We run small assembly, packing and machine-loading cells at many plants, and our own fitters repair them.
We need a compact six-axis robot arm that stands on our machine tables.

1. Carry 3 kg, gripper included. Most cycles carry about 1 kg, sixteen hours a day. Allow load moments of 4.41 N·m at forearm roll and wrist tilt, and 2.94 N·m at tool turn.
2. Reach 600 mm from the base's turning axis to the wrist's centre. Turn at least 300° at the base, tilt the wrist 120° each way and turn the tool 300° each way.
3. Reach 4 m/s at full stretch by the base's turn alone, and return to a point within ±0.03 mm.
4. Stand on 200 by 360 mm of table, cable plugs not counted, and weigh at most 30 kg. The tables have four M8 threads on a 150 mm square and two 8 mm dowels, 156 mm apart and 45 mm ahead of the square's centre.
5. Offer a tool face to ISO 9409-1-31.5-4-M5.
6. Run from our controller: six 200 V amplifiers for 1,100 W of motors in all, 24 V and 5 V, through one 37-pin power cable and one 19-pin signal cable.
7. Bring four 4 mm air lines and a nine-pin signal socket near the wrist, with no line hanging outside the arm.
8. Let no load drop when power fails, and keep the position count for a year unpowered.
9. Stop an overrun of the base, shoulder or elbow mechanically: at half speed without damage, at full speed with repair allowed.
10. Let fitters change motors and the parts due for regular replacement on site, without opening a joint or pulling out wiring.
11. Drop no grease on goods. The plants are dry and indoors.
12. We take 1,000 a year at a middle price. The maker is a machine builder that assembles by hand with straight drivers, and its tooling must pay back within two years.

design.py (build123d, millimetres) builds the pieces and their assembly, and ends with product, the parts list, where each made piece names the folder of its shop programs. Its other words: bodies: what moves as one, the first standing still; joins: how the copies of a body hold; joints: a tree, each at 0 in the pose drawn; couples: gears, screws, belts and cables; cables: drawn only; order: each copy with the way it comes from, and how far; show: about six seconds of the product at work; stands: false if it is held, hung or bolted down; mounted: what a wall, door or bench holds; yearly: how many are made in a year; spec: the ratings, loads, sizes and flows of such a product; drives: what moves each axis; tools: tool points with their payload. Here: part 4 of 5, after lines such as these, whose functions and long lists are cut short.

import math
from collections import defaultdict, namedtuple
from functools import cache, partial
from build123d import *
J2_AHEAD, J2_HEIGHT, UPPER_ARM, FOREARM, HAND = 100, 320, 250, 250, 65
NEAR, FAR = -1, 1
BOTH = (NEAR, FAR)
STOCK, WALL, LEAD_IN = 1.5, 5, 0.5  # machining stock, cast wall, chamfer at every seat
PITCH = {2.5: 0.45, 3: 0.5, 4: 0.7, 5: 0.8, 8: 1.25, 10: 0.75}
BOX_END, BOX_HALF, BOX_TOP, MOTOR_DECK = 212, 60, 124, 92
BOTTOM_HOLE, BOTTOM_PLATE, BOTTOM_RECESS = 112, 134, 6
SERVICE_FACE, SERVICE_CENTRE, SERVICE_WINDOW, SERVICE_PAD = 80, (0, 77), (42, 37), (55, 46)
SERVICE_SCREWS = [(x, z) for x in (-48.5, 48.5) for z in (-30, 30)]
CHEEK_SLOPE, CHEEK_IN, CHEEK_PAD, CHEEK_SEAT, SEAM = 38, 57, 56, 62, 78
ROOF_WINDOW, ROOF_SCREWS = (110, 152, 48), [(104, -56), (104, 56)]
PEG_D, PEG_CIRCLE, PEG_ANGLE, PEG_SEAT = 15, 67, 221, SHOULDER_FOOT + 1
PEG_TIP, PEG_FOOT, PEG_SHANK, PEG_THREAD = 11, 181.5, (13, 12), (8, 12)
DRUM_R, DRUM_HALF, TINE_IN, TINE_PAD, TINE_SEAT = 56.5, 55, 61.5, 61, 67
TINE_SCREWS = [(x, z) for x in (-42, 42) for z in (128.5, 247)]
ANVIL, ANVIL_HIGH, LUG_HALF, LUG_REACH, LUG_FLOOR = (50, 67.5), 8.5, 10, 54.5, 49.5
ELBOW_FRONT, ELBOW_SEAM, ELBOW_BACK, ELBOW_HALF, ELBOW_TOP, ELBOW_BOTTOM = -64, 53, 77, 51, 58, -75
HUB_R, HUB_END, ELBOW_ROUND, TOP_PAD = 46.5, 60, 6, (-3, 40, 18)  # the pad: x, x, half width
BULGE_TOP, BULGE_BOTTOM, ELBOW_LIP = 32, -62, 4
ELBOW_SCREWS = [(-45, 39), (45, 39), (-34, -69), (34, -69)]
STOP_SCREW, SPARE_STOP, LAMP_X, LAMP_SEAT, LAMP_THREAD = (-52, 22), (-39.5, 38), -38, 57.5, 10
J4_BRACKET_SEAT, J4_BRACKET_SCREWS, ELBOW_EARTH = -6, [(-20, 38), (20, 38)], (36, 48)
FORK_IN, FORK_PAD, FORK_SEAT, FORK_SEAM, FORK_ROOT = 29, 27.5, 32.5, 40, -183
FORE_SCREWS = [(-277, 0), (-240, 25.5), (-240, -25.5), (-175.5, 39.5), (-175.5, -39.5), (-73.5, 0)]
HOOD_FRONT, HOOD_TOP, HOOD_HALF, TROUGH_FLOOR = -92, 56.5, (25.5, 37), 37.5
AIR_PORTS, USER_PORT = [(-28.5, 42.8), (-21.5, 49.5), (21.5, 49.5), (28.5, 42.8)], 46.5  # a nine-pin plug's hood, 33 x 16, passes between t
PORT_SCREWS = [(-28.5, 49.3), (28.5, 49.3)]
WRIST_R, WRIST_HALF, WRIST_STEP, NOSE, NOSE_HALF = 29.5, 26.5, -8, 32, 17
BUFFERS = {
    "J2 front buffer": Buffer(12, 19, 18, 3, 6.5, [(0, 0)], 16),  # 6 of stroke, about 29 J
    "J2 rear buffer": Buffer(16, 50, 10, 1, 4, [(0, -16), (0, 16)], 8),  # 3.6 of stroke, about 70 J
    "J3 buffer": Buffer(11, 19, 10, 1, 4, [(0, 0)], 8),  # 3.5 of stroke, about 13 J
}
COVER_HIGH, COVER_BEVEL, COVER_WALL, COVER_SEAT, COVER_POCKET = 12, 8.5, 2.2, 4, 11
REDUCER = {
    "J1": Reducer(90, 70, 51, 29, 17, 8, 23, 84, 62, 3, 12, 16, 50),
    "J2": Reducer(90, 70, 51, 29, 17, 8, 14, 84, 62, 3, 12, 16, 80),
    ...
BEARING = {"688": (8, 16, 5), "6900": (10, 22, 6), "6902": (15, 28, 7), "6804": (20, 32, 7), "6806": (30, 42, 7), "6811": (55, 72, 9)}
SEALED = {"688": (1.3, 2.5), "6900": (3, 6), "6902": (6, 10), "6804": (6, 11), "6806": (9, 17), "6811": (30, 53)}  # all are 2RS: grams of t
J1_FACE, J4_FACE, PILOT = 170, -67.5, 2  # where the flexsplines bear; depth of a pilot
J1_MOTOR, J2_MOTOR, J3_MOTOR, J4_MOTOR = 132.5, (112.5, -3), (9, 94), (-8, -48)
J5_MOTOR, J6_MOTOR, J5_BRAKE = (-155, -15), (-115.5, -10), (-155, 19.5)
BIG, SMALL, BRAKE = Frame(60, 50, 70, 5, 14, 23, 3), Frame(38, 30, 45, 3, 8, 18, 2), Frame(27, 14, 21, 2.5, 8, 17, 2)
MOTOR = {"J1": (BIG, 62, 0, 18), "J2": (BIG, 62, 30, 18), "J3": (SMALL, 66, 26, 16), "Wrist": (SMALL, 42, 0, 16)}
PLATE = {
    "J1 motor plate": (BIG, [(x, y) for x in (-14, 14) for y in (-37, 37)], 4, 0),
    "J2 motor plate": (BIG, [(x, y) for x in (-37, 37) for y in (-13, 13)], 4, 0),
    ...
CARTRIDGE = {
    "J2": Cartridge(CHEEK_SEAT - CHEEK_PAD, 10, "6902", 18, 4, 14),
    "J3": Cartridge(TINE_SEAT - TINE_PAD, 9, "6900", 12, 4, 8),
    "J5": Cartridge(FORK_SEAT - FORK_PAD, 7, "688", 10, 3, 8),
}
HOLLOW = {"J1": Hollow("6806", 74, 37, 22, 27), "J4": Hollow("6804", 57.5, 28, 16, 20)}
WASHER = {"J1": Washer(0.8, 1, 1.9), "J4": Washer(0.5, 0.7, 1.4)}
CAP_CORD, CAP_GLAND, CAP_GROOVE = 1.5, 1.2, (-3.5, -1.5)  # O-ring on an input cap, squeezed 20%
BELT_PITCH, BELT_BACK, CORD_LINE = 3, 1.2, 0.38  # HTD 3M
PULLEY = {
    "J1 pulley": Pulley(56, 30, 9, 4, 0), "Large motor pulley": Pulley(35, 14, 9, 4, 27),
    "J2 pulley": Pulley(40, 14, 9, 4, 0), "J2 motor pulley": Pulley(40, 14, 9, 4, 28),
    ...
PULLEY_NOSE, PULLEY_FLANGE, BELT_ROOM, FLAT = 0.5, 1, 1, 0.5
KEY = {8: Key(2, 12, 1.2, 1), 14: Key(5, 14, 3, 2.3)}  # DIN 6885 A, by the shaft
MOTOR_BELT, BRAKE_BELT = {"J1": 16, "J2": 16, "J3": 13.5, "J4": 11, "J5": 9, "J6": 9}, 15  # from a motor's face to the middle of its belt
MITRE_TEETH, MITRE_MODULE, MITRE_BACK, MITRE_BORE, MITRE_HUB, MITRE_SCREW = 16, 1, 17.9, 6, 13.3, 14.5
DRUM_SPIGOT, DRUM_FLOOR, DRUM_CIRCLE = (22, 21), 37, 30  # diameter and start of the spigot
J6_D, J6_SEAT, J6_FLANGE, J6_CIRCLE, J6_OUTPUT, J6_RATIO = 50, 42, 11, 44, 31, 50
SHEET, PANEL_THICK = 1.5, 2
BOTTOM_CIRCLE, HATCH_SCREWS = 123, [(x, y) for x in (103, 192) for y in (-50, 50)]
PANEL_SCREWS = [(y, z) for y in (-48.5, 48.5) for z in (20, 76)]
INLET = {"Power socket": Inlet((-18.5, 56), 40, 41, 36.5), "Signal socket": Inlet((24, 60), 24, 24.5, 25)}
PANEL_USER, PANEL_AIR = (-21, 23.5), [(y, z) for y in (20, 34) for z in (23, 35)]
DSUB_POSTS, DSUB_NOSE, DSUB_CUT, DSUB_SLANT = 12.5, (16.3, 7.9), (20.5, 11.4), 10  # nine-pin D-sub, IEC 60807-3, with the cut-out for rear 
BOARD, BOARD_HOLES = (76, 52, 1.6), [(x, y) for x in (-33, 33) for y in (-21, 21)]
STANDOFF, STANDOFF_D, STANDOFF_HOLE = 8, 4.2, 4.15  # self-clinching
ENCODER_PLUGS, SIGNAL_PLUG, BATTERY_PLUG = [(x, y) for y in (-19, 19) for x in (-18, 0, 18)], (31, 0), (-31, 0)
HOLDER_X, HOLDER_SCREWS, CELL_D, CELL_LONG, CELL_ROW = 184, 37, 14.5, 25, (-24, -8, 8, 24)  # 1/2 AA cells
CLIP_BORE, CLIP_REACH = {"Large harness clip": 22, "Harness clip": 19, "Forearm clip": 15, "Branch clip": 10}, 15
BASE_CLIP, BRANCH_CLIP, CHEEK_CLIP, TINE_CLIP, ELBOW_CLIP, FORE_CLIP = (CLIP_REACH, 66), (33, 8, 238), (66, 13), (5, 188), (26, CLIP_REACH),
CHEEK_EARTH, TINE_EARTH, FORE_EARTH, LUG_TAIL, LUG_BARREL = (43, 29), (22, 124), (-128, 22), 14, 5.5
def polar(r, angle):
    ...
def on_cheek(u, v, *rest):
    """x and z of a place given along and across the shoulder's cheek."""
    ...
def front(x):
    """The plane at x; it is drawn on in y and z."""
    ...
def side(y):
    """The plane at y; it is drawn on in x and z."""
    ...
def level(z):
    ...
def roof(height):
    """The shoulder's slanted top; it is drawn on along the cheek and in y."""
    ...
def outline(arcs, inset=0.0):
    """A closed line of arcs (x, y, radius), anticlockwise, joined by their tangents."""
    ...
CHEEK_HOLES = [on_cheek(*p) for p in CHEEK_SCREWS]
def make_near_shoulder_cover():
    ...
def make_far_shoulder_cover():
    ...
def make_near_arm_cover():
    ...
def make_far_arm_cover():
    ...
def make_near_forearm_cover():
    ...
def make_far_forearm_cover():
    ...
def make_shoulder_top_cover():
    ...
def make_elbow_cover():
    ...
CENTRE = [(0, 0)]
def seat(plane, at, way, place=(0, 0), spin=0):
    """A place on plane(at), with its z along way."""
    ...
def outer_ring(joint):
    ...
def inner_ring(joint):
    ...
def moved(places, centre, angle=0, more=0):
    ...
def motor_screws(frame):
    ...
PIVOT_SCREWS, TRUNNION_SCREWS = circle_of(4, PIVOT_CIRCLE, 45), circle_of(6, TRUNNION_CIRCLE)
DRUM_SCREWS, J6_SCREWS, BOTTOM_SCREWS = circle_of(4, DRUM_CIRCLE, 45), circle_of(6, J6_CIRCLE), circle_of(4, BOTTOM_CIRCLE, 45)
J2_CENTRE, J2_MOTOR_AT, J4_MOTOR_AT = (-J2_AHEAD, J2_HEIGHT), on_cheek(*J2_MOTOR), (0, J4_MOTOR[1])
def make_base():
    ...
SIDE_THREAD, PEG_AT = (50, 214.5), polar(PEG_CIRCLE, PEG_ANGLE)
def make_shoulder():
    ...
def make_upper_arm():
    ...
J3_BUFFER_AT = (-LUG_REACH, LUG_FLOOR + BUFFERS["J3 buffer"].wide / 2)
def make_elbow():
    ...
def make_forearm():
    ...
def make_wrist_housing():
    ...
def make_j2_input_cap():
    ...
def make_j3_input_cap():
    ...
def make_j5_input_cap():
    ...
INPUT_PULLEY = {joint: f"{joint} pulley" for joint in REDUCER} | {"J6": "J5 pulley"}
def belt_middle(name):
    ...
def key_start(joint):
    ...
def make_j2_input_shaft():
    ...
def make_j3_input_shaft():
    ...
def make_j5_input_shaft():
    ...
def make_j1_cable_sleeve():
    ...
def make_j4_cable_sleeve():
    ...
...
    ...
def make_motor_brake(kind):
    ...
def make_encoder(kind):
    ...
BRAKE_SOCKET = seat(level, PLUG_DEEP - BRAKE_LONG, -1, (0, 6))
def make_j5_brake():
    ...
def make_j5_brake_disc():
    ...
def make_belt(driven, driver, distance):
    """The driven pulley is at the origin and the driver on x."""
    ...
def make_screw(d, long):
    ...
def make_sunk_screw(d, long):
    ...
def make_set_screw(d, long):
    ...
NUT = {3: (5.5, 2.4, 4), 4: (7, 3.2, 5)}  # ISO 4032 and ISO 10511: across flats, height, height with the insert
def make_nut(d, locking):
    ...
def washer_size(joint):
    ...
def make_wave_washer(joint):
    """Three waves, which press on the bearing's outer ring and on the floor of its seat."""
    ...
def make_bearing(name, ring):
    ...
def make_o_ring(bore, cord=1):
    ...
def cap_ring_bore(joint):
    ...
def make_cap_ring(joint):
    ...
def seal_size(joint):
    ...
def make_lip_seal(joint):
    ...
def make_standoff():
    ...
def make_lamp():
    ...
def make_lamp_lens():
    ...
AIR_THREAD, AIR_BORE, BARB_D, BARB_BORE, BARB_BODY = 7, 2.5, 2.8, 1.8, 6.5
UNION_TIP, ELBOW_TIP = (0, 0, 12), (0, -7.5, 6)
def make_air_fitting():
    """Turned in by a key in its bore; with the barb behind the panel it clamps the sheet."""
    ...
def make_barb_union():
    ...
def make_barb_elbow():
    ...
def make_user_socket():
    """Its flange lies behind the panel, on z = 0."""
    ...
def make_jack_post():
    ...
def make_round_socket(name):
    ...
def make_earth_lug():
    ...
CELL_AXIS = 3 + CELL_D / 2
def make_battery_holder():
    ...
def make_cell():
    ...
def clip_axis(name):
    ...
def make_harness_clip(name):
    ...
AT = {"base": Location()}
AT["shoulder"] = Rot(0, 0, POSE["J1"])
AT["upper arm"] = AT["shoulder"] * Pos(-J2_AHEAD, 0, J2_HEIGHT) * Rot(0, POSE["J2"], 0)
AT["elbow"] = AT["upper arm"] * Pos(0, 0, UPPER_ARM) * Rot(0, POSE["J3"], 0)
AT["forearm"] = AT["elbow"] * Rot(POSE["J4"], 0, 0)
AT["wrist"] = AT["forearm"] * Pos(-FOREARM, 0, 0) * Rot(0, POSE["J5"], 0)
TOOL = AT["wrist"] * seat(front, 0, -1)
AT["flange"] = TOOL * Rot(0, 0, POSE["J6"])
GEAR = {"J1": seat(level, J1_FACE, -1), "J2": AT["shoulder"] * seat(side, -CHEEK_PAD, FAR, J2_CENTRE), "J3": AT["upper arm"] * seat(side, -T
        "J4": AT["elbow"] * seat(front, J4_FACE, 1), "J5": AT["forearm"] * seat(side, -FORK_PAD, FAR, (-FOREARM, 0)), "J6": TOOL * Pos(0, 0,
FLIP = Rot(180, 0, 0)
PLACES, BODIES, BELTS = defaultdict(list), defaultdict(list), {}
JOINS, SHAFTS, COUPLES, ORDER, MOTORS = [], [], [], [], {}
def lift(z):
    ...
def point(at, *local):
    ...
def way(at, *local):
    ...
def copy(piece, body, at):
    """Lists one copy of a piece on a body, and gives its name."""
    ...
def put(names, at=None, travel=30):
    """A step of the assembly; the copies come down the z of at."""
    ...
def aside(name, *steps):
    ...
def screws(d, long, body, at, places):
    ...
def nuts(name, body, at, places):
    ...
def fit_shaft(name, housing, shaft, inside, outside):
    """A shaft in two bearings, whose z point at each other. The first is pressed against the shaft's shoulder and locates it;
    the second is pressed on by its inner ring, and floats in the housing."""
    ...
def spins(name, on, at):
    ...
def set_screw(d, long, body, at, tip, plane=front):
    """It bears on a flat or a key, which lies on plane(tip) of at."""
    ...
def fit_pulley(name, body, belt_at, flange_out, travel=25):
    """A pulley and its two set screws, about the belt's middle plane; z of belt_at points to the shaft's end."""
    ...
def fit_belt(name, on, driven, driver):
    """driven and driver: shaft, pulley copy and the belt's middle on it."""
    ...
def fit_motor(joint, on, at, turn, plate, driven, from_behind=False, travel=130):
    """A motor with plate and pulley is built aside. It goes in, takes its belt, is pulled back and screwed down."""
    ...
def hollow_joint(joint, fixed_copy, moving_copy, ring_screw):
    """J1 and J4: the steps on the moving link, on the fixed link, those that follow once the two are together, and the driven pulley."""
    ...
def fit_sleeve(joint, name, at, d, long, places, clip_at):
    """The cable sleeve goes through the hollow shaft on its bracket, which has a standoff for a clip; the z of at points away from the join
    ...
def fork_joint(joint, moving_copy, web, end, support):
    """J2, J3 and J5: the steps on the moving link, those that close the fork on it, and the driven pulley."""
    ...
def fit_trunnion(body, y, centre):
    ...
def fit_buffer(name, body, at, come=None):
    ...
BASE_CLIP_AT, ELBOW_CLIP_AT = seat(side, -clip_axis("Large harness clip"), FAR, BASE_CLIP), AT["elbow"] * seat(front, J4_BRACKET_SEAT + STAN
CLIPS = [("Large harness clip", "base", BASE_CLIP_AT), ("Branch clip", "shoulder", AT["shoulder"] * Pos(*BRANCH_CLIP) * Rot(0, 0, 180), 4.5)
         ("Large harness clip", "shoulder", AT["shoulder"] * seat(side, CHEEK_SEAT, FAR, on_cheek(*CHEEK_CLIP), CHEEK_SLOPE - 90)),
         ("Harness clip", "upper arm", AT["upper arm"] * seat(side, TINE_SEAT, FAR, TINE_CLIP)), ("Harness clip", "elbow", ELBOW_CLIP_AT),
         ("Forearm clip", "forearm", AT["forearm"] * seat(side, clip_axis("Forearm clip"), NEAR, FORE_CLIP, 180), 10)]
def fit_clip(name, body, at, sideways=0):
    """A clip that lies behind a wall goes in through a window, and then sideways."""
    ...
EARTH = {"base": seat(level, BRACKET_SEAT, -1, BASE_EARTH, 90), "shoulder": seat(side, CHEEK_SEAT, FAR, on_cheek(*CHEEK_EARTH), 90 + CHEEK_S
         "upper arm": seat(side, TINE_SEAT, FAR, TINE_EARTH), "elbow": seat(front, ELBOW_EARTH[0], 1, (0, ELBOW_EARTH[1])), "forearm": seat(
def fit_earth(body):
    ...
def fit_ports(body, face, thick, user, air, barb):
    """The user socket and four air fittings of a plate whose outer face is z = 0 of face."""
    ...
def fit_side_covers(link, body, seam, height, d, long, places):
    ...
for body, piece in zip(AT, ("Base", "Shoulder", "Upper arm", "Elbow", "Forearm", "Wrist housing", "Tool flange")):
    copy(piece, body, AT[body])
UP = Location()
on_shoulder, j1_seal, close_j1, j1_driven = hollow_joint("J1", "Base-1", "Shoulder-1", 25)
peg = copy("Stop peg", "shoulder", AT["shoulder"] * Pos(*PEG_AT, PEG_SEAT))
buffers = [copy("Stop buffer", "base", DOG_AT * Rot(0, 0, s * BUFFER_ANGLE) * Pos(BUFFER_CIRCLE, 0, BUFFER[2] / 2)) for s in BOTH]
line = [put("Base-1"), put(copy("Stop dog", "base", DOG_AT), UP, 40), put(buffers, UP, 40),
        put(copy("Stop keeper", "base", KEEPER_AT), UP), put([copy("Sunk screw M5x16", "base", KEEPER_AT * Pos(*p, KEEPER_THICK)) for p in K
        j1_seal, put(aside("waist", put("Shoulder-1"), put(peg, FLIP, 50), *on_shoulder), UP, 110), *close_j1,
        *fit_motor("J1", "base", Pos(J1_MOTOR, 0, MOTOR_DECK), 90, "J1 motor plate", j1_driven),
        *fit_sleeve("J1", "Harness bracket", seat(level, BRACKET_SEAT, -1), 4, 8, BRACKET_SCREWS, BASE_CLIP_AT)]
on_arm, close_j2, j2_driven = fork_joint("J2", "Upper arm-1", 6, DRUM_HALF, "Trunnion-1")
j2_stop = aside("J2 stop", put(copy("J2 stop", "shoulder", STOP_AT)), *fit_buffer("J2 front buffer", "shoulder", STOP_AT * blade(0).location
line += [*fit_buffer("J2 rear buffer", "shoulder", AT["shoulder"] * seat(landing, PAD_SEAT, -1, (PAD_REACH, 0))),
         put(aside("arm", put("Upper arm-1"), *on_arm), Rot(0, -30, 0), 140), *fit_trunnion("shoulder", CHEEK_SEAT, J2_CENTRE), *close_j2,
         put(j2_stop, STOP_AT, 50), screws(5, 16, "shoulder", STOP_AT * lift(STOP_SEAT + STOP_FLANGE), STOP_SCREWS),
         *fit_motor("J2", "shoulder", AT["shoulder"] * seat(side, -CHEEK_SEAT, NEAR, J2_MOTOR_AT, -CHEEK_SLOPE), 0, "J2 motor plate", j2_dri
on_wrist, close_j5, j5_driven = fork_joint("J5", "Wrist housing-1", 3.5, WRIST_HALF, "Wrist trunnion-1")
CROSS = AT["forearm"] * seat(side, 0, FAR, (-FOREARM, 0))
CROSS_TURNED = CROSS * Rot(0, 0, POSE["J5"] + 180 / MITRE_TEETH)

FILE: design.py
drum, pinion = ("wrist", copy("J6 drum", "wrist", TOOL)), ("J6 input", copy("J6 input shaft", "J6 input", TOOL))
pivot, cross = ("forearm", copy("Wrist trunnion", "forearm", CROSS)), ("J6 cross shaft", copy("J6 cross shaft", "J6 cross shaft", CROSS_TURNED))
mitres = [copy("Mitre gear", cross[0], CROSS_TURNED), copy("Mitre gear", pinion[0], TOOL)]
j6_unit = [copy("J6 circular spline", "wrist", TOOL), copy("J6 flexspline", "flange", AT["flange"])]
j6_wave = copy("J6 wave generator", pinion[0], TOOL)
JOINS.append([j6_wave, pinion[1], "press"])
spins(pinion[0], "wrist", TOOL * lift(NOSE))
# The cross shaft lies on the J5 axis, in the forearm's trunnion. Its angle is counted from the wrist, as the mitres feel it;
# its motor turns by J5 as well (see the drives).
spins(cross[0], "wrist", CROSS * lift(FORK_PAD))
COUPLES += [{"follows": pinion[0], "drive": "J6", "ratio": -J6_RATIO, "between": [j6_wave, j6_unit[1]], "unit": True}, {"follows": cross[0], "drive": pinion[0], "ratio": -1, "between": mitres}]
j6_belt_at = CROSS_TURNED * lift(PIVOT_OUT + belt_middle(INPUT_PULLEY["J6"]))
j6_wheel, j6_wheel_steps = fit_pulley(INPUT_PULLEY["J6"], cross[0], j6_belt_at, False)
drum_unit = aside("J6 drum", put(drum[1]), *fit_shaft("688", drum, pinion, TOOL * lift(DRUM_SPIGOT[1]), TOOL * lift(DRUM_FLOOR) * FLIP),
                  put(mitres[1], TOOL * FLIP), set_screw(3, 4, pinion[0], TOOL * lift(MITRE_SCREW), MITRE_BORE / 2 - FLAT))
pivot_unit = aside("J6 cross drive", put(pivot[1]), *fit_shaft("688", pivot, cross, CROSS * lift(PIVOT_IN), CROSS * lift(PIVOT_OUT) * FLIP),
                   put(mitres[0], CROSS * FLIP), set_screw(3, 4, cross[0], CROSS_TURNED * lift(MITRE_SCREW), MITRE_BORE / 2 - FLAT), *j6_wheel_steps)
wrist = aside("wrist", put("Wrist housing-1"), *on_wrist, put(drum_unit, TOOL, 40), screws(3, 12, "wrist", TOOL * lift(DRUM_FLOOR), DRUM_SCREWS), put(j6_wave, TOOL), put(j6_unit, TOOL),
              screws(2.5, 16, "wrist", TOOL * lift(J6_TOP), J6_SCREWS), put("Tool flange-1", TOOL), screws(2.5, 8, "flange", AT["flange"] * lift(HAND - FLANGE_SUNK), FLANGE_HOLES))

# J3 and J4
on_elbow, close_j3, j3_driven = fork_joint("J3", "Elbow-1", 6, HUB_END, "Trunnion-2")
on_forearm, j4_seal, close_j4, j4_driven = hollow_joint("J4", "Elbow-1", "Forearm-1", 20)
FORWARD = AT["elbow"] * seat(front, 0, -1)
forearm = aside("forearm", put("Forearm-1"), *on_forearm)
j3_buffers = [step for s in BOTH for step in fit_buffer("J3 buffer", "elbow", AT["elbow"] * seat(level, s * LUG_HALF, s, J3_BUFFER_AT, 90), GEAR["J3"])]
elbow = aside("elbow", put("Elbow-1"), *j3_buffers, *on_elbow, screws(8, 10, "elbow", AT["elbow"] * seat(side, -ELBOW_HALF - STOCK, NEAR), [STOP_SCREW]),
              j4_seal, put(forearm, FORWARD, 70), *close_j4,
              *fit_motor("J4", "elbow", AT["elbow"] * seat(front, J4_MOTOR[0], -1, J4_MOTOR_AT), 180, "Cross motor plate", j4_driven, True, 90),
              *fit_sleeve("J4", "Sleeve bracket", AT["elbow"] * seat(front, J4_BRACKET_SEAT, 1), 3, 8, J4_BRACKET_SCREWS, ELBOW_CLIP_AT))
line += [put(elbow, AT["upper arm"], 160), *fit_trunnion("upper arm", TINE_SEAT, (0, UPPER_ARM)), *close_j3,
         *fit_motor("J3", "upper arm", AT["upper arm"] * seat(side, -TINE_SEAT, NEAR, J3_MOTOR), 180, "Cross motor plate", j3_driven)]

# the wrist goes into the fork; its motors and the J5 brake follow
line += [put(wrist, FORWARD, 70), *close_j5, put(pivot_unit, CROSS, 45), screws(2.5, 8, "forearm", CROSS * lift(PIVOT_TOP), PIVOT_SCREWS),
         *fit_motor("J6", "forearm", AT["forearm"] * seat(side, FORK_SEAT, FAR, J6_MOTOR), 180, "Wrist motor plate", (cross[0], j6_wheel, j6_belt_at)),
         *fit_motor("J5", "forearm", AT["forearm"] * seat(side, -FORK_SEAT, NEAR, J5_MOTOR), 0, "Wrist motor plate", j5_driven)]
BRAKE_AT = AT["forearm"] * seat(side, -FORK_SEAT, NEAR, J5_BRAKE)
spins("J5 brake disc", "forearm", BRAKE_AT)
brake_wheel, brake_wheel_steps = fit_pulley("Wrist pulley", "J5 brake disc", BRAKE_AT * lift(BRAKE_BELT), True)
brake = aside("J5 brake", put([copy("J5 brake", "forearm", BRAKE_AT), copy("J5 brake disc", "J5 brake disc", BRAKE_AT)]), put(copy("Brake plate", "forearm", BRAKE_AT), BRAKE_AT),
              screws(2.5, 6, "forearm", BRAKE_AT * lift(BRAKE.plate), motor_screws(BRAKE)), *brake_wheel_steps)
line += [put(brake, BRAKE_AT, 40), screws(3, 8, "forearm", BRAKE_AT * lift(BRAKE.plate), PLATE["Brake plate"][1]),
         fit_belt("Brake belt", "forearm", ("J5 rotor", MOTORS["J5"][4], MOTORS["J5"][1] * lift(BRAKE_BELT)), ("J5 brake disc", brake_wheel, BRAKE_AT * lift(BRAKE_BELT)))]

# ports, lamp, harness clips, panel, earth lugs, board and cells
PORT_AT, PANEL_AT = AT["forearm"] * seat(front, HOOD_FRONT - SHEET, -1, spin=180), seat(front, BOX_END + PANEL_THICK, 1)
LAMP_AT, PLATE_AT, HOLDER_AT = AT["elbow"] * Pos(LAMP_X, 0, LAMP_SEAT), lift(BOTTOM_RECESS - SHEET), Pos(HOLDER_X, 0, MOTOR_DECK)
SERVICE_AT, PANEL_BACK = seat(side, SERVICE_FACE + SHEET, NEAR, SERVICE_CENTRE), PANEL_AT * lift(-PANEL_THICK)
BOARD_AT, LUG_AT = SERVICE_AT * lift(STANDOFF), PANEL_BACK * Pos(*EARTH_SCREW, -NUT[4][1]) * FLIP
ports = aside("ports", put(copy("Port plate", "forearm", PORT_AT * lift(-SHEET))), *fit_ports("forearm", PORT_AT, SHEET, (0, USER_PORT), AIR_PORTS, "Barb elbow"))
panel = aside("panel", put(copy("Connector panel", "base", PANEL_BACK)), *fit_ports("base", PANEL_AT, PANEL_THICK, PANEL_USER, PANEL_AIR, "Barb union"),
              put([copy(name, "base", PANEL_AT * Pos(*inlet.at)) for name, inlet in INLET.items()], PANEL_AT),
              screws(3, 10, "base", PANEL_AT * lift(3), SOCKET_BOLTS), nuts("Lock nut M3", "base", PANEL_BACK, SOCKET_BOLTS),
              screws(4, 12, "base", PANEL_AT, [EARTH_SCREW]), nuts("Nut M4", "base", PANEL_BACK, [EARTH_SCREW]),
              put(copy("Earth lug", "base", LUG_AT), LUG_AT), nuts("Lock nut M4", "base", LUG_AT * lift(1) * FLIP, CENTRE))
standoffs = [copy("Standoff", "base", SERVICE_AT * Pos(*p)) for p in BOARD_HOLES]
JOINS += [[name, "Service cover-1", "press"] for name in standoffs]  # they clinch themselves into the sheet
service = aside("service cover", put(copy("Service cover", "base", SERVICE_AT)), put(standoffs, SERVICE_AT * FLIP), put(copy("Backup board", "base", BOARD_AT), BOARD_AT),
                screws(3, 6, "base", BOARD_AT * lift(BOARD[2]), BOARD_HOLES))
cells = [copy("Cell", "base", HOLDER_AT * seat(front, -CELL_LONG / 2, 1, (y, CELL_AXIS))) for y in CELL_ROW]
JOINS += [[name, "Battery holder-1", "snap"] for name in cells]
JOINS.append(["Lamp lens-1", "Lamp-1", "press"])  # the lens is fast in the lamp as sold
line += [{"put": [ports], "path": [[8 * v for v in way(PORT_AT)], [30 * v for v in way(AT["forearm"])]]}, screws(2.5, 8, "forearm", PORT_AT, PORT_SCREWS),
         put([copy("Lamp", "elbow", LAMP_AT), copy("Lamp lens", "elbow", LAMP_AT)], LAMP_AT),
         *(step for clip in CLIPS for step in fit_clip(*clip)),
         put(panel, PANEL_AT), screws(4, 8, "base", PANEL_AT, PANEL_SCREWS), *(step for body in EARTH for step in fit_earth(body)),
         put(copy("Bottom plate", "base", PLATE_AT), FLIP), screws(4, 8, "base", PLATE_AT * FLIP, BOTTOM_SCREWS),
         put(service, SERVICE_AT * FLIP, 50), screws(4, 8, "base", SERVICE_AT * FLIP, SERVICE_SCREWS),
         put(copy("Battery holder", "base", HOLDER_AT), UP, 50), screws(3, 8, "base", HOLDER_AT * lift(2), [(0, s * HOLDER_SCREWS) for s in BOTH]), put(cells, UP, 50)]

# covers
ROOF_AT, REAR_AT = AT["shoulder"] * seat(roof, 0, 1), AT["elbow"] * seat(front, ELBOW_SEAM + ELBOW_LIP, 1)

line += [put(copy("Battery cover", "base", lift(BOX_TOP)), UP), screws(4, 8, "base", lift(BOX_TOP + SHEET), HATCH_SCREWS),
         put(copy("Shoulder top cover", "shoulder", ROOF_AT), ROOF_AT, 15), screws(4, 8, "shoulder", ROOF_AT * lift(3), ROOF_SCREWS),
         put(copy("Elbow cover", "elbow", AT["elbow"] * Pos(ELBOW_SEAM, 0, 0)), REAR_AT), screws(4, 12, "elbow", REAR_AT, ELBOW_SCREWS),
         *fit_side_covers("shoulder", "shoulder", SEAM, COVER_SEAT, 4, 12, CHEEK_HOLES), *fit_side_covers("arm", "upper arm", SEAM, COVER_SEAT, 4, 12, TINE_SCREWS),
         *fit_side_covers("forearm", "forearm", FORK_SEAM, 3, 3, 8, FORE_SCREWS)]
ORDER += line


# ================================================================ harness
def on(body, *local):
    return body, Vector(point(AT[body], *local))


def near(body, at, *local):
    return body, Vector(point(at, *local))


POWER_AT, SIGNAL_AT = (inlet.at for inlet in INLET.values())
CHEEK_RUN, TINE_RUN = CHEEK_SEAT + clip_axis("Large harness clip"), TINE_SEAT + clip_axis("Harness clip")
ELBOW_RUN, FORE_RUN = J4_BRACKET_SEAT + STANDOFF + clip_axis("Harness clip"), FORE_CLIP[0] + CLIP_REACH
along_cheek = lambda u, v, y=CHEEK_RUN: on("shoulder", on_cheek(u, v)[0], y, on_cheek(u, v)[1])
# corners of the bundle's middle line, from below J1 to above the forearm's clip
TRUNK = [on("base", 0, 0, 90), on("shoulder", 0, 0, 192), on("shoulder", 27, 22, 217), on("shoulder", 19, 48, 226), along_cheek(144, CHEEK_CLIP[1] - CLIP_REACH),
         along_cheek(0, CHEEK_CLIP[1] - CLIP_REACH), on("upper arm", 0, 10, 0), on("upper arm", -23, 20, 80), on("upper arm", -22, TINE_RUN, 90),
         on("upper arm", TINE_CLIP[0] - CLIP_REACH, TINE_RUN, 140), on("upper arm", TINE_CLIP[0] - CLIP_REACH, TINE_RUN + 1, TINE_CLIP[1] + 12), on("upper arm", 0, TINE_RUN + 3, UPPER_ARM),
         on("elbow", ELBOW_RUN, ELBOW_CLIP[0] + 12, 0), on("elbow", ELBOW_RUN, 0, 0), on("forearm", FORE_RUN, 0, 0), on("forearm", FORE_RUN, 0, FORE_CLIP[1] + 5)]


def lane(radius, angle):
    """The corners of one lead, which keeps its place in the bundle from bend to bend."""
    off, corners = Vector(polar(radius, angle)), []
    for k, (body, here) in enumerate(TRUNK):
        into = (here - TRUNK[k - 1][1]).normalized() if k else Vector(0, 0, 1)
        away = (TRUNK[k + 1][1] - here).normalized() if k + 1 < len(TRUNK) else into
        mitre = off - into * (off.dot(into + away) / into.dot(into + away))
        corners.append((body, here + mitre))
        off = mitre - away * mitre.dot(away)
    return corners


def cable(d, finish, corners):
    """A lead through corners, each rounded to 3.3 diameters or more."""
    through = [[corners[0][0], corners[0][1], (corners[1][1] - corners[0][1]).normalized()]]
    for (_, before), (body, here), (_, after) in zip(corners, corners[1:], corners[2:]):
        into, away = (here - before).normalized(), (after - here).normalized()
        back = max(3.3 * d, 7) * math.tan(math.radians(into.get_angle(away)) / 2)
        through += [[body, here - into * back, into], [body, here + away * back, away]] if back > 0.5 else [[body, here, (into + away).normalized()]]
    through.append([corners[-1][0], corners[-1][1], (corners[-1][1] - corners[-2][1]).normalized()])
    return {"d": d, "finish": finish, "through": [[body, [round(v, 2) for v in p], [round(v, 3) for v in t]] for body, p, t in through]}


def lead_end(body, socket, out):
    """The last two corners of a lead."""
    return [near(body, socket, 0, 0, out), near(body, socket)]


def plug(joint, socket, out):
    """Into a motor's power (0) or encoder (1) socket."""
    body, at, kind = MOTORS[joint][:3]
    return lead_end(body, at * motor_sockets(kind)[socket], out)


def lug(body, s, out=9, at=None):
    """Into the barrel of an earth lug, which takes the wire that comes (-1) and the wire that goes on (1)."""
    return lead_end(body, (at or AT[body] * EARTH[body]) * seat(side, -8, -1, (s, LUG_BARREL / 2 + 0.1)), LUG_TAIL - 8 + out)


def past_motor(y, z, behind, beside):
    """From the back of the connector panel, past the J1 motor, into the column."""
    x, s = BOX_END - behind, math.copysign(beside, y)
    return [on("base", x, y, z), on("base", x - 10, y, z), on("base", J1_MOTOR + 38, s, z), on("base", 75, s, z)]


def rising(start, corners, z=40):
    """Joins the bundle below the base's clip."""
    return [*start, on("base", corners[0][1].X, corners[0][1].Y, z), *corners]


def power_lead(k):
    y, z = moved([polar(9, 40 * k)], POWER_AT)[0]
    return past_motor(y, z, 14 - PANEL_THICK, 28.5 - y / 2)


def from_power(k, corners):
    return rising(power_lead(k), corners)


def on_board(place, height):
    return [near("base", BOARD_AT, *place, BOARD[2]), near("base", BOARD_AT, *place, height)]


def from_board(k, corners):
    x, y = ENCODER_PLUGS[k]
    z = 48 + y / 10
    return rising([*on_board((x, y), 22), on("base", x, 30, z)], corners, z)


def run_on(corners, more):
    """Moves a lane's last corner along its last leg."""
    (_, before), (body, last) = corners[-2:]
    return [*corners[:-1], (body, last + (last - before).normalized() * more)]


def branch(corners, x, z, start, end):
    """Leaves the bundle above J1, and runs along y through the clip on the shoulder's rear wall."""
    x, z = BRANCH_CLIP[0] + CLIP_REACH + x, BRANCH_CLIP[2] + clip_axis("Branch clip") + z
    return [*corners[:2], on("shoulder", x - 6, start, 217), on("shoulder", x, start, z), on("shoulder", x, end, z)]


def down_tine(corners, x, y, z):
    """Turns back above the tine's clip."""
    return [*run_on(corners[:11], 10), on("upper arm", x, y, TINE_CLIP[1] + 22), on("upper arm", x, y, z)]


def in_elbow(corners):
    """Leaves the bundle behind the elbow's clip."""
    return run_on(corners[:14], ELBOW_CLIP[0] - (corners[13][1] - corners[12][1]).length)


def air_tube(k):
    """4 x 2.5 polyurethane, from a barb behind the connector panel to one behind the port plate."""
    barb, (x, y, z) = PLACES["Barb elbow"][k], ELBOW_TIP
    run = rising(past_motor(*PANEL_AIR[k], UNION_TIP[2], 28 + PANEL_AIR[k][0] / 3), lane(3.85, 90 + 90 * k))
    return cable(4, "#2f6fd0 plastic", [*run, near("forearm", barb, x, y + 8 - abs(AIR_PORTS[k][0]) * 0.9, z), near("forearm", barb, x, y, z)])


POWER, SIGNAL, GREEN = "black rubber", "grey plastic", "#7aa82a plastic"
EARTH_LANE, SECOND_EARTH = lane(6.2, 248), lane(6.2, 158)
CABLES = [
    cable(5, POWER, [*power_lead(0), on("base", 46, -32, 52), *plug("J1", 0, 60)]),
    cable(5, POWER, [*from_power(1, branch(lane(7.75, 19), -1.5, -1.5, 30, -16)), *plug("J2", 0, 30)]),
    cable(4.5, POWER, [*from_power(2, down_tine(lane(7.2, 113), 20, 78, 150)), *plug("J3", 0, 41)]),
    cable(3, POWER, [*from_power(3, in_elbow(lane(7.4, 180))), *plug("J4", 0, 20)]),
    cable(3, POWER, [*from_power(4, run_on(lane(4.7, 45), 8.5)), *plug("J5", 0, 26)]),
    cable(3, POWER, [*from_power(5, run_on(lane(4.6, 225), 7)), *plug("J6", 0, 23)]),
    cable(2, POWER, [*from_power(6, run_on(lane(6.2, 68), 9.5)), *lead_end("forearm", BRAKE_AT * BRAKE_SOCKET, 15)]),
    *(cable(1.5, POWER, [*from_power(k, in_elbow(lane(7.3, angle))), on("elbow", 8, y, 45), near("elbow", LAMP_AT, 3.8, y, -12.5)]) for k, angle, y in ((7, 228, 1.2), (8, 212, -1.2))),
    cable(3, SIGNAL, [*on_board(ENCODER_PLUGS[5], 22), on("base", 52, 6, 30), *plug("J1", 1, 20)]),
    cable(3, SIGNAL, [*from_board(2, branch(lane(7.4, 345), 3, 0, 24, -8)), on("shoulder", 44, -6, 266), *plug("J2", 1, 22)]),
    cable(3, SIGNAL, [*from_board(4, down_tine(lane(7.6, 50), 26, 82, 150)), *plug("J3", 1, 45)]),
    cable(3, SIGNAL, [*from_board(1, in_elbow(lane(7.4, 275))), *plug("J4", 1, 22)]),
    cable(3, SIGNAL, [*from_board(3, run_on(lane(5, 135), 8)), *plug("J5", 1, 24)]),
    cable(3, SIGNAL, [*from_board(0, run_on(lane(5, 315), 8)), *plug("J6", 1, 22)]),
    cable(7, SIGNAL, [*past_motor(*SIGNAL_AT, 14 - PANEL_THICK, 38), *on_board(SIGNAL_PLUG, 38)[::-1]]),
    cable(2, "red plastic", [near("base", HOLDER_AT, -15, 28, 9), on("base", 164, 28, 101), on("base", 154, 47, 104), on("base", 104, 47, 104), on("base", 90, 28, 100),
                             on("base", 48, 31, 100), on("base", 20, 38, 74), *on_board(BATTERY_PLUG, 32)[::-1]]),
    cable(2, GREEN, [on("base", BOX_END - 12, *POWER_AT), on("base", BOX_END - 27, *POWER_AT), on("base", BOX_END - 27, EARTH_SCREW[0], 54), *lug("base", -1, 12, LUG_AT)]),
    cable(3.5, SIGNAL, [*rising(past_motor(*PANEL_USER, 7, 40), lane(0, 0)), on("forearm", HOOD_FRONT + 5.5, 0, USER_PORT - 3.8)]),
    *(air_tube(k) for k in range(4)),
    cable(2, GREEN, [*lug("base", 1, 22, LUG_AT)[::-1], on("base", BOX_END - 22, EARTH_SCREW[0], 66), on("base", J1_MOTOR + 38, -36, 76), on("base", 75, -36, 76), on("base", -14, -32, 76), *lug("base", -1)]),
    cable(2, GREEN, [*rising([*lug("base", 1, 11)[::-1], on("base", -21, -13, 52)], branch(EARTH_LANE, 0.5, 3.2, -6, 26), 52), along_cheek(146, 9, 46), along_cheek(140, 11, 68), *lug("shoulder", -1, 22)]),
    cable(2, GREEN, [*lug("shoulder", 1, 30)[::-1], ("shoulder", (2 * EARTH_LANE[4][1] + EARTH_LANE[5][1]) / 3), *down_tine(EARTH_LANE, TINE_EARTH[0], 72, 180)[5:], *lug("upper arm", -1, 18)]),
    cable(2, GREEN, [*lug("upper arm", 1)[::-1], ("upper arm", (SECOND_EARTH[9][1] + SECOND_EARTH[10][1]) / 2), *in_elbow(SECOND_EARTH)[10:], *lug("elbow", -1, 18)]),
    cable(2, GREEN, [*lug("elbow", 1, 22)[::-1], on("elbow", ELBOW_EARTH[0], 40, 6), *run_on(EARTH_LANE[12:], 6), on("forearm", -152, 20, 26), *lug("forearm", -1, 10)]),
]


if __name__ == "__main__":
    assembly = Compound(children=[
        PLACES["Base"][0] * make_base(),  # Base-1
        PLACES["Shoulder"][0] * make_shoulder(),  # Shoulder-1
        PLACES["Upper arm"][0] * make_upper_arm(),  # Upper arm-1
        PLACES["Elbow"][0] * make_elbow(),  # Elbow-1
        PLACES["Forearm"][0] * make_forearm(),  # Forearm-1
        PLACES["Wrist housing"][0] * make_wrist_housing(),  # Wrist housing-1
        PLACES["Tool flange"][0] * make_tool_flange(),  # Tool flange-1
        PLACES["J1 flexspline"][0] * make_flexspline("J1"),  # J1 flexspline-1
        PLACES["J1 circular spline"][0] * make_circular_spline("J1"),  # J1 circular spline-1
        PLACES["J1 wave generator"][0] * make_hollow_generator("J1"),  # J1 wave generator-1
        PLACES["J1 lip seal"][0] * make_lip_seal("J1"),  # J1 lip seal-1
        PLACES["J1 wave washer"][0] * make_wave_washer("J1"),  # J1 wave washer-1
        *[at * make_j1_sleeve_bush() for at in PLACES["J1 sleeve bush"]],  # J1 sleeve bush
        PLACES["J1 cable sleeve"][0] * make_j1_cable_sleeve(),  # J1 cable sleeve-1
        PLACES["J1 pulley"][0] * make_j1_pulley(),  # J1 pulley-1
        PLACES["Stop peg"][0] * make_stop_peg(),  # Stop peg-1
        PLACES["Stop dog"][0] * make_stop_dog(),  # Stop dog-1
        *[at * make_stop_buffer() for at in PLACES["Stop buffer"]],  # Stop buffer
        PLACES["Stop keeper"][0] * make_stop_keeper(),  # Stop keeper-1
        *[at * make_sunk_screw(5, 16) for at in PLACES["Sunk screw M5x16"]],  # Sunk screw M5x16
        PLACES["J2 stop"][0] * make_j2_stop(),  # J2 stop-1
        PLACES["J2 front buffer"][0] * make_j2_front_buffer(),  # J2 front buffer-1
        PLACES["J2 rear buffer"][0] * make_j2_rear_buffer(),  # J2 rear buffer-1
        *[at * make_j3_buffer() for at in PLACES["J3 buffer"]],  # J3 buffer
        PLACES["J1 stator"][0] * make_stator("J1"),  # J1 stator-1
        PLACES["J1 rotor"][0] * make_rotor("J1"),  # J1 rotor-1
        PLACES["J1 encoder"][0] * make_encoder("J1"),  # J1 encoder-1
        PLACES["J1 motor plate"][0] * make_j1_motor_plate(),  # J1 motor plate-1
        PLACES["Large motor pulley"][0] * make_large_motor_pulley(),  # Large motor pulley-1
        PLACES["J1 belt"][0] * make_belt(*BELTS["J1 belt"]),  # J1 belt-1
        PLACES["J2 flexspline"][0] * make_flexspline("J2"),  # J2 flexspline-1
        PLACES["J2 circular spline"][0] * make_circular_spline("J2"),  # J2 circular spline-1
        PLACES["J2 wave generator"][0] * make_wave_generator("J2"),  # J2 wave generator-1
        PLACES["J2 input shaft"][0] * make_j2_input_shaft(),  # J2 input shaft-1
        PLACES["J2 input cap"][0] * make_j2_input_cap(),  # J2 input cap-1
        PLACES["J2 lip seal"][0] * make_lip_seal("J2"),  # J2 lip seal-1
        PLACES["J2 cap ring"][0] * make_cap_ring("J2"),  # J2 cap ring-1
        PLACES["J2 key"][0] * make_key(CARTRIDGE["J2"].end, key_start("J2")),  # J2 key-1
        PLACES["J2 pulley"][0] * make_j2_pulley(),  # J2 pulley-1
        PLACES["J2 motor pulley"][0] * make_j2_motor_pulley(),  # J2 motor pulley-1
        *[at * make_trunnion() for at in PLACES["Trunnion"]],  # Trunnion
        PLACES["J2 stator"][0] * make_stator("J2"),  # J2 stator-1
        PLACES["J2 rotor"][0] * make_rotor("J2"),  # J2 rotor-1
        PLACES["J2 encoder"][0] * make_encoder("J2"),  # J2 encoder-1
        PLACES["J2 motor brake"][0] * make_motor_brake("J2"),  # J2 motor brake-1
        PLACES["J2 motor plate"][0] * make_j2_motor_plate(),  # J2 motor plate-1
        PLACES["J2 belt"][0] * make_belt(*BELTS["J2 belt"]),  # J2 belt-1
        PLACES["J5 flexspline"][0] * make_flexspline("J5"),  # J5 flexspline-1
        PLACES["J5 circular spline"][0] * make_circular_spline("J5"),  # J5 circular spline-1
        PLACES["J5 wave generator"][0] * make_wave_generator("J5"),  # J5 wave generator-1
        PLACES["J5 input shaft"][0] * make_j5_input_shaft(),  # J5 input shaft-1
        PLACES["J5 input cap"][0] * make_j5_input_cap(),  # J5 input cap-1
        PLACES["J5 lip seal"][0] * make_lip_seal("J5"),  # J5 lip seal-1
        PLACES["J5 cap ring"][0] * make_cap_ring("J5"),  # J5 cap ring-1
        *[at * make_j5_pulley() for at in PLACES["J5 pulley"]],  # J5 pulley
        PLACES["Twin pulley"][0] * make_twin_pulley(),  # Twin pulley-1
        PLACES["J6 drum"][0] * make_j6_drum(),  # J6 drum-1
        PLACES["J6 input shaft"][0] * make_j6_input_shaft(),  # J6 input shaft-1
        PLACES["Wrist trunnion"][0] * make_wrist_trunnion(),  # Wrist trunnion-1
        PLACES["J6 cross shaft"][0] * make_j6_cross_shaft(),  # J6 cross shaft-1
        *[at * make_mitre_gear() for at in PLACES["Mitre gear"]],  # Mitre gear
        PLACES["J6 circular spline"][0] * make_j6_circular_spline(),  # J6 circular spline-1
        PLACES["J6 flexspline"][0] * make_j6_flexspline(),  # J6 flexspline-1
        PLACES["J6 wave generator"][0] * make_j6_wave_generator(),  # J6 wave generator-1
        *[at * make_wrist_pulley() for at in PLACES["Wrist pulley"]],  # Wrist pulley
        PLACES["J3 flexspline"][0] * make_flexspline("J3"),  # J3 flexspline-1
        PLACES["J3 circular spline"][0] * make_circular_spline("J3"),  # J3 circular spline-1
        PLACES["J3 wave generator"][0] * make_wave_generator("J3"),  # J3 wave generator-1
        PLACES["J3 input shaft"][0] * make_j3_input_shaft(),  # J3 input shaft-1
        PLACES["J3 input cap"][0] * make_j3_input_cap(),  # J3 input cap-1
        PLACES["J3 lip seal"][0] * make_lip_seal("J3"),  # J3 lip seal-1
        PLACES["J3 cap ring"][0] * make_cap_ring("J3"),  # J3 cap ring-1
        PLACES["J3 key"][0] * make_key(CARTRIDGE["J3"].end, key_start("J3")),  # J3 key-1
        PLACES["J3 pulley"][0] * make_j3_pulley(),  # J3 pulley-1
        PLACES["Elbow pulley"][0] * make_elbow_pulley(),  # Elbow pulley-1
        PLACES["J4 flexspline"][0] * make_flexspline("J4"),  # J4 flexspline-1
        PLACES["J4 circular spline"][0] * make_circular_spline("J4"),  # J4 circular spline-1
        PLACES["J4 wave generator"][0] * make_hollow_generator("J4"),  # J4 wave generator-1
        PLACES["J4 lip seal"][0] * make_lip_seal("J4"),  # J4 lip seal-1
        PLACES["J4 wave washer"][0] * make_wave_washer("J4"),  # J4 wave washer-1
        *[at * make_j4_sleeve_bush() for at in PLACES["J4 sleeve bush"]],  # J4 sleeve bush
        PLACES["J4 cable sleeve"][0] * make_j4_cable_sleeve(),  # J4 cable sleeve-1
        PLACES["J4 pulley"][0] * make_j4_pulley(),  # J4 pulley-1
        *[at * make_stator("Wrist") for at in PLACES["Wrist stator"]],  # Wrist stator
        *[at * make_rotor("Wrist") for at in PLACES["Wrist rotor"]],  # Wrist rotor
        *[at * make_encoder("Wrist") for at in PLACES["Wrist encoder"]],  # Wrist encoder
        *[at * make_cross_motor_plate() for at in PLACES["Cross motor plate"]],  # Cross motor plate
        PLACES["J4 belt"][0] * make_belt(*BELTS["J4 belt"]),  # J4 belt-1
        PLACES["J3 stator"][0] * make_stator("J3"),  # J3 stator-1
        PLACES["J3 rotor"][0] * make_rotor("J3"),  # J3 rotor-1
        PLACES["J3 encoder"][0] * make_encoder("J3"),  # J3 encoder-1
        PLACES["J3 motor brake"][0] * make_motor_brake("J3"),  # J3 motor brake-1
        PLACES["J3 motor pulley"][0] * make_j3_motor_pulley(),  # J3 motor pulley-1
        PLACES["J3 belt"][0] * make_belt(*BELTS["J3 belt"]),  # J3 belt-1
        *[at * make_wrist_motor_plate() for at in PLACES["Wrist motor plate"]],  # Wrist motor plate
        PLACES["J6 belt"][0] * make_belt(*BELTS["J6 belt"]),  # J6 belt-1
        PLACES["J5 belt"][0] * make_belt(*BELTS["J5 belt"]),  # J5 belt-1
        PLACES["J5 brake"][0] * make_j5_brake(),  # J5 brake-1
        PLACES["J5 brake disc"][0] * make_j5_brake_disc(),  # J5 brake disc-1
        PLACES["Brake plate"][0] * make_brake_plate(),  # Brake plate-1
        PLACES["Brake belt"][0] * make_belt(*BELTS["Brake belt"]),  # Brake belt-1
        PLACES["Port plate"][0] * make_port_plate(),  # Port plate-1
        *[at * make_barb_elbow() for at in PLACES["Barb elbow"]],  # Barb elbow
        *[at * make_user_socket() for at in PLACES["User socket"]],  # User socket
        *[at * make_jack_post() for at in PLACES["Jack post"]],  # Jack post
        *[at * make_air_fitting() for at in PLACES["Air fitting"]],  # Air fitting
        PLACES["Connector panel"][0] * make_connector_panel(),  # Connector panel-1
        *[at * make_barb_union() for at in PLACES["Barb union"]],  # Barb union
        PLACES["Power socket"][0] * make_round_socket("Power socket"),  # Power socket-1
        PLACES["Signal socket"][0] * make_round_socket("Signal socket"),  # Signal socket-1
        *[at * make_nut(3, True) for at in PLACES["Lock nut M3"]],  # Lock nut M3
        PLACES["Nut M4"][0] * make_nut(4, False),  # Nut M4-1
        *[at * make_earth_lug() for at in PLACES["Earth lug"]],  # Earth lug
        PLACES["Lock nut M4"][0] * make_nut(4, True),  # Lock nut M4-1
        *[at * make_standoff() for at in PLACES["Standoff"]],  # Standoff
        PLACES["Service cover"][0] * make_service_cover(),  # Service cover-1
        PLACES["Backup board"][0] * make_backup_board(),  # Backup board-1
        PLACES["Harness bracket"][0] * make_harness_bracket(),  # Harness bracket-1
        PLACES["Sleeve bracket"][0] * make_sleeve_bracket(),  # Sleeve bracket-1
        *[at * make_cell() for at in PLACES["Cell"]],  # Cell
        PLACES["Lamp"][0] * make_lamp(),  # Lamp-1
        PLACES["Lamp lens"][0] * make_lamp_lens(),  # Lamp lens-1
        *[at * make_harness_clip("Large harness clip") for at in PLACES["Large harness clip"]],  # Large harness clip
        *[at * make_harness_clip("Harness clip") for at in PLACES["Harness clip"]],  # Harness clip
        PLACES["Forearm clip"][0] * make_harness_clip("Forearm clip"),  # Forearm clip-1
        PLACES["Branch clip"][0] * make_harness_clip("Branch clip"),  # Branch clip-1
        PLACES["Bottom plate"][0] * make_bottom_plate(),  # Bottom plate-1
        PLACES["Battery holder"][0] * make_battery_holder(),  # Battery holder-1
        PLACES["Battery cover"][0] * make_battery_cover(),  # Battery cover-1
        PLACES["Shoulder top cover"][0] * make_shoulder_top_cover(),  # Shoulder top cover-1
        PLACES["Elbow cover"][0] * make_elbow_cover(),  # Elbow cover-1
        PLACES["Near shoulder cover"][0] * make_near_shoulder_cover(),  # Near shoulder cover-1
        PLACES["Far shoulder cover"][0] * make_far_shoulder_cover(),  # Far shoulder cover-1
        PLACES["Near arm cover"][0] * make_near_arm_cover(),  # Near arm cover-1
        PLACES["Far arm cover"][0] * make_far_arm_cover(),  # Far arm cover-1
        PLACES["Near forearm cover"][0] * make_near_forearm_cover(),  # Near forearm cover-1
        PLACES["Far forearm cover"][0] * make_far_forearm_cover(),  # Far forearm cover-1
        *[at * make_bearing("6806", "outer") for at in PLACES["Bearing 6806 outer"]],  # Bearing 6806 outer
        *[at * make_bearing("6806", "inner") for at in PLACES["Bearing 6806 inner"]],  # Bearing 6806 inner
        *[at * make_bearing("6811", "outer") for at in PLACES["Bearing 6811 outer"]],  # Bearing 6811 outer
        *[at * make_bearing("6811", "inner") for at in PLACES["Bearing 6811 inner"]],  # Bearing 6811 inner
        *[at * make_bearing("6902", "outer") for at in PLACES["Bearing 6902 outer"]],  # Bearing 6902 outer
        *[at * make_bearing("6902", "inner") for at in PLACES["Bearing 6902 inner"]],  # Bearing 6902 inner

        *[at * make_bearing("688", "outer") for at in PLACES["Bearing 688 outer"]],  # Bearing 688 outer
        *[at * make_bearing("688", "inner") for at in PLACES["Bearing 688 inner"]],  # Bearing 688 inner
        *[at * make_bearing("6900", "outer") for at in PLACES["Bearing 6900 outer"]],  # Bearing 6900 outer
        *[at * make_bearing("6900", "inner") for at in PLACES["Bearing 6900 inner"]],  # Bearing 6900 inner
        *[at * make_bearing("6804", "outer") for at in PLACES["Bearing 6804 outer"]],  # Bearing 6804 outer
        *[at * make_bearing("6804", "inner") for at in PLACES["Bearing 6804 inner"]],  # Bearing 6804 inner
        PLACES["O-ring 37"][0] * make_o_ring(37),  # O-ring 37-1
        PLACES["O-ring 47"][0] * make_o_ring(47),  # O-ring 47-1
        *[at * make_o_ring(55) for at in PLACES["O-ring 55"]],  # O-ring 55
        PLACES["O-ring 65"][0] * make_o_ring(65),  # O-ring 65-1
        *[at * make_o_ring(75) for at in PLACES["O-ring 75"]],  # O-ring 75
        *[at * make_set_screw(4, 5) for at in PLACES["Set screw M4x5"]],  # Set screw M4x5
        *[at * make_set_screw(3, 4) for at in PLACES["Set screw M3x4"]],  # Set screw M3x4
        *[at * make_set_screw(2.5, 4) for at in PLACES["Set screw M2.5x4"]],  # Set screw M2.5x4
        *[at * make_screw(2.5, 6) for at in PLACES["Screw M2.5x6"]],  # Screw M2.5x6
        *[at * make_screw(2.5, 8) for at in PLACES["Screw M2.5x8"]],  # Screw M2.5x8
        *[at * make_screw(2.5, 12) for at in PLACES["Screw M2.5x12"]],  # Screw M2.5x12
        *[at * make_screw(2.5, 16) for at in PLACES["Screw M2.5x16"]],  # Screw M2.5x16
        *[at * make_screw(3, 6) for at in PLACES["Screw M3x6"]],  # Screw M3x6
        *[at * make_screw(3, 8) for at in PLACES["Screw M3x8"]],  # Screw M3x8
        *[at * make_screw(3, 10) for at in PLACES["Screw M3x10"]],  # Screw M3x10
        *[at * make_screw(3, 12) for at in PLACES["Screw M3x12"]],  # Screw M3x12
        *[at * make_screw(3, 16) for at in PLACES["Screw M3x16"]],  # Screw M3x16
        *[at * make_screw(3, 20) for at in PLACES["Screw M3x20"]],  # Screw M3x20
        *[at * make_screw(3, 25) for at in PLACES["Screw M3x25"]],  # Screw M3x25
        *[at * make_screw(4, 6) for at in PLACES["Screw M4x6"]],  # Screw M4x6
        *[at * make_screw(4, 8) for at in PLACES["Screw M4x8"]],  # Screw M4x8
        *[at * make_screw(4, 10) for at in PLACES["Screw M4x10"]],  # Screw M4x10
        *[at * make_screw(4, 12) for at in PLACES["Screw M4x12"]],  # Screw M4x12
        *[at * make_screw(5, 12) for at in PLACES["Screw M5x12"]],  # Screw M5x12
        *[at * make_screw(5, 16) for at in PLACES["Screw M5x16"]],  # Screw M5x16
        PLACES["Screw M8x10"][0] * make_screw(8, 10),  # Screw M8x10-1
    ])


# ================================================================ the product
WHITE_PAINT, WHITE_PLASTIC = "#dfe2e6 paint", "#dfe2e6 plastic"


def made(material, finish, *names):
    return {name: {"folder": name.lower().replace(" ", "_"), "material": material, "finish": finish} for name in names}


def bought(name, grams, finish="steel", material="steel", **more):
    return {"bought": name, "grams": grams, "finish": finish, "material": material, **more}


def threads(places, d, start, end, male=False):
    return [{"male": male, "d": d, "pitch": PITCH[d], "from": [*p, start], "to": [*p, end]} for p in places]


PIECES = {
    **made("aluminium A356", WHITE_PAINT, "Base", "Shoulder", "Upper arm", "Elbow", "Forearm"),
    **made("aluminium A356", "#a3a3a0 paint", "Wrist housing"),
    **made("ABS", WHITE_PLASTIC, *(f"{hand} {link} cover" for hand in ("Near", "Far") for link in ("shoulder", "arm", "forearm")), "Shoulder top cover", "Elbow cover"),
    **made("steel C45", "steel", *(f"{j} input cap" for j in CARTRIDGE), *(f"{j} input shaft" for j in CARTRIDGE), "J6 input shaft", "J6 cross shaft", "Trunnion", "Wrist trunnion"),
    **made("stainless steel 303", "steel", "Tool flange"),
    **made("alloy steel 42CrMo4", "zinc steel", "Stop peg", "Stop dog", "J2 stop"),
    **made("wear steel 450 HB", "blackened steel", "Stop keeper"),
    **made("TPU", "#d9a21b plastic", "Stop buffer", *BUFFERS),  # 70 Shore D
    **made("acetal (POM)", "white plastic", *(f"{j} sleeve bush" for j in HOLLOW)),
    **made("aluminium 6061-T6", "aluminium", *PULLEY, "J6 drum"),
    **made("steel DC01", "zinc steel", *PLATE, "Bottom plate", "Connector panel", "Harness bracket", "Sleeve bracket"),
    **made("steel DC01", WHITE_PAINT, "Battery cover", "Service cover"),
    **made("stainless steel 304", "stainless steel", "Port plate", *(f"{j} cable sleeve" for j in HOLLOW)),
    **made("FR4", "green plastic", "Backup board"),
    **{name: {"bought": "ISO4762 " + name.split()[-1], "finish": "zinc steel"} for name in PLACES if name.startswith("Screw")},
    **{name: {"bought": "ISO4026 " + name.split()[-1]} for name in PLACES if name.startswith("Set screw")},
    **{name: {"bought": f"ORING {name.split()[-1]}x1", "material": "rubber NBR"} for name in PLACES if name.startswith("O-ring")},
    **{f"Bearing {name} {ring}": bought("sealed ball bearing {}-2RS, {} x {} x {}".format(name, *BEARING[name]), grams)
       for name, weights in SEALED.items() for ring, grams in zip(("inner", "outer"), weights)},
    **{f"{j} lip seal": bought("radial shaft seal {} x {} x {} NBR".format(*seal_size(j)), 2, "black rubber", "rubber NBR") for j in REDUCER},
    **{f"{j} wave washer": bought("wave spring washer {} x {} x {}, {} high when free".format(*washer_size(j), w.thick, w.free), round(2.5 * w.thick), material="spring steel", flexible=True)
       for j, w in WASHER.items()},
    **{f"{j} key": bought("parallel key DIN 6885 A {0} x {0} x {1}".format(*KEY[CARTRIDGE[j].end]), grams) for j, grams in (("J2", 2.5), ("J3", 0.4))},
    **{f"{j} cap ring": {"bought": f"ORING {cap_ring_bore(j)}x{CAP_CORD}", "material": "rubber NBR"} for j in CARTRIDGE},
    **{f"Lock nut M{d}": {"bought": f"ISO10511 M{d}", "finish": "zinc steel"} for d in NUT},
    "Nut M4": {"bought": "ISO4032 M4", "finish": "zinc steel"},
    "Mitre gear": bought("hardened mitre gear, module 1, 16 teeth, bored 6 and tapped M3", 11,
                         threads=[{"male": False, "d": 3, "pitch": PITCH[3], "from": [MITRE_HUB / 2, 0, MITRE_SCREW], "to": [MITRE_BORE / 2, 0, MITRE_SCREW]}]),
    "Sunk screw M5x16": {"bought": "ISO10642 M5x16", "finish": "zinc steel"},
    "Standoff": {"bought": "STANDOFF M3x8"},
    "Lamp": bought("LED panel lamp 24 V 0.4 W, M10", 9, "dark grey paint", "brass", threads=threads(CENTRE, LAMP_THREAD, 0, -LAMP_THREAD, True)),
    "Lamp lens": bought("LED panel lamp 24 V 0.4 W, M10", 1, "#e8541c plastic", "PC"),
    "Air fitting": bought("push-in fitting for 4 mm tube, M5 with sealant", 4, "nickel", "brass", threads=threads(CENTRE, 5, 0, -AIR_THREAD, True)),
    "Barb union": bought("straight barb for 4 x 2.5 tube, M5 female", 1, "nickel", "brass", threads=threads(CENTRE, 5, 0, 6)),
    "Barb elbow": bought("swivel elbow barb for 4 x 2.5 tube, M5 female", 1, "nickel", "brass", threads=threads(CENTRE, 5, 0, 7)),
    "User socket": bought("D-sub socket, 9 pins, 30 V 1 A", 7, "black plastic", "PBT-GF30", threads=threads([(-DSUB_POSTS, 0), (DSUB_POSTS, 0)], 3, 0, -3.5)),
    "Jack post": bought("D-sub jack post M3", 1, "nickel", "brass", threads=threads(CENTRE, 3, 0, -5, True)),
    "Power socket": bought("keyed circular power connector CPC 23-37, 37 pins of size 16, 250 V 10 A", 70, "black plastic", "PA6-GF30"),
    "Signal socket": bought("keyed circular signal connector, 19 pins, 30 V 2 A", 60, "nickel", "zinc"),
    "Earth lug": bought("toothed ring terminal M4 for two earth wires", 1, "nickel", "copper"),
    "Battery holder": bought("battery holder for four 1/2 AA cells in parallel, a diode at each, lead with 0.1 A fuse", 18, "black plastic", "PP"),
    "Cell": bought("lithium cell ER14250 3.6 V 1.2 Ah", 10, "#6a4fa0 plastic"),
    **{name: bought(f"P-clip {bore} mm", 3, "black plastic", "PA6") for name, bore in CLIP_BORE.items()},
}
PIECES["Stop peg"]["threads"] = threads(CENTRE, PEG_THREAD[0], PEG_SHANK[1] + 3, PEG_SHANK[1] + PEG_THREAD[1], True)
PIECES["Shoulder"]["threads"] = threads([PEG_AT], PEG_THREAD[0], PEG_SEAT + PEG_SHANK[1] + 2, PEG_SEAT + PEG_SHANK[1] + 14)
PIECES["Elbow"]["threads"] = threads([(LAMP_X, 0)], LAMP_THREAD, LAMP_SEAT, LAMP_SEAT - LAMP_THREAD)
for name, (driven, driver, distance) in BELTS.items():
    length = outline([(0, 0, pulley_d(driven) / 2), (distance, 0, pulley_d(driver) / 2)], -CORD_LINE).length
    PIECES[name] = bought(f"timing belt HTD {BELT_PITCH * round(length / BELT_PITCH)}-3M-{PULLEY[driven].belt}", round(length * PULLEY[driven].belt / 400), "black rubber", "rubber CR")
# J1 and J4 come with their hollow shafts; the other wave generators are bored to order.
# The J5 reducer has no room for face O-rings, and is bedded in liquid gasket.
for joint, size, weights in (("J1", 20, (370, 350, 290)), ("J2", 20, (370, 350, 105)), ("J3", 17, (280, 230, 60)), ("J4", 14, (210, 170, 90)), ("J5", 11, (60, 40, 16))):
    r = REDUCER[joint]
    unit = f"strain wave reducer size {size}, {r.ratio}:1, with crossed roller bearing" + " and hollow shaft" * (joint in HOLLOW)
    PIECES[f"{joint} flexspline"] = bought(unit, weights[0], threads=threads(outer_ring(joint), r.screw, 0, thread_deep(r.screw)) * (joint not in HOLLOW))
    PIECES[f"{joint} circular spline"] = bought(unit, weights[1], threads=threads(inner_ring(joint), r.screw, r.long, r.long - thread_deep(r.screw)))
    PIECES[f"{joint} wave generator"] = bought(unit, weights[2])
unit = f"strain wave reducer size 11, cup type, {J6_RATIO}:1, with crossed roller bearing"
PIECES |= {"J6 circular spline": bought(unit, 105), "J6 wave generator": bought(unit, 18),
           "J6 flexspline": bought(unit, 55, threads=threads(FLANGE_HOLES, 2.5, J6_END, J6_END - thread_deep(2.5)))}
# Catalogue frames, pilots and screw circles; the short shafts with key or flats, the tapped flanges and J3's sockets are made to order.
for kind, rating, weights in (("J1", "400 W 1.27 N m", (900, 330, 70)), ("J2", "400 W 1.27 N m with 24 V brake", (900, 360, 70, 400)),
                              ("J3", "150 W 0.48 N m with 24 V brake", (440, 130, 30, 190)), ("Wrist", "50 W 0.16 N m", (270, 70, 30))):
    frame = MOTOR[kind][0]
    for part, finish, grams in zip(("stator", "rotor", "encoder", "motor brake"), ("black paint", "steel", "black plastic", "dark grey paint"), weights):
        PIECES[f"{kind} {part}"] = bought(f"AC servo motor 200 V {rating}, 6500 rpm, absolute encoder", grams, finish)
    PIECES[f"{kind} stator"]["threads"] = threads(motor_screws(frame), frame.screw, 0, -2 * frame.screw - 1)
unit = "spring-applied shaft brake 24 V 3 W 0.16 N m"
PIECES |= {"J5 brake": bought(unit, 65, "dark grey paint", threads=threads(motor_screws(BRAKE), BRAKE.screw, 0, -2 * BRAKE.screw - 1)), "J5 brake disc": bought(unit, 18)}

# rated and peak torque at the joint (within motor x ratio x 0.7, and the reducer's limits for mean and for peak torque), degrees a second
RATING = {"J1": (33, 73, 450), "J2": (44, 96, 450), "J3": (21, 44, 514), "J4": (7, 20, 553), "J5": (5, 9.5, 553), "J6": (3.5, 8, 720)}
AXES = {**GEAR, "J1": lift(J1_FACE)}

product = {
    "name": "Compact six-axis robot arm",
    "yearly": 1000,
    "pieces": PIECES,
    "bodies": dict(BODIES),
    # The castings leave the foundry heat treated to T6. Screws in the drives are class 12.9; they and all set screws go in with thread locker.
    "joins": JOINS,
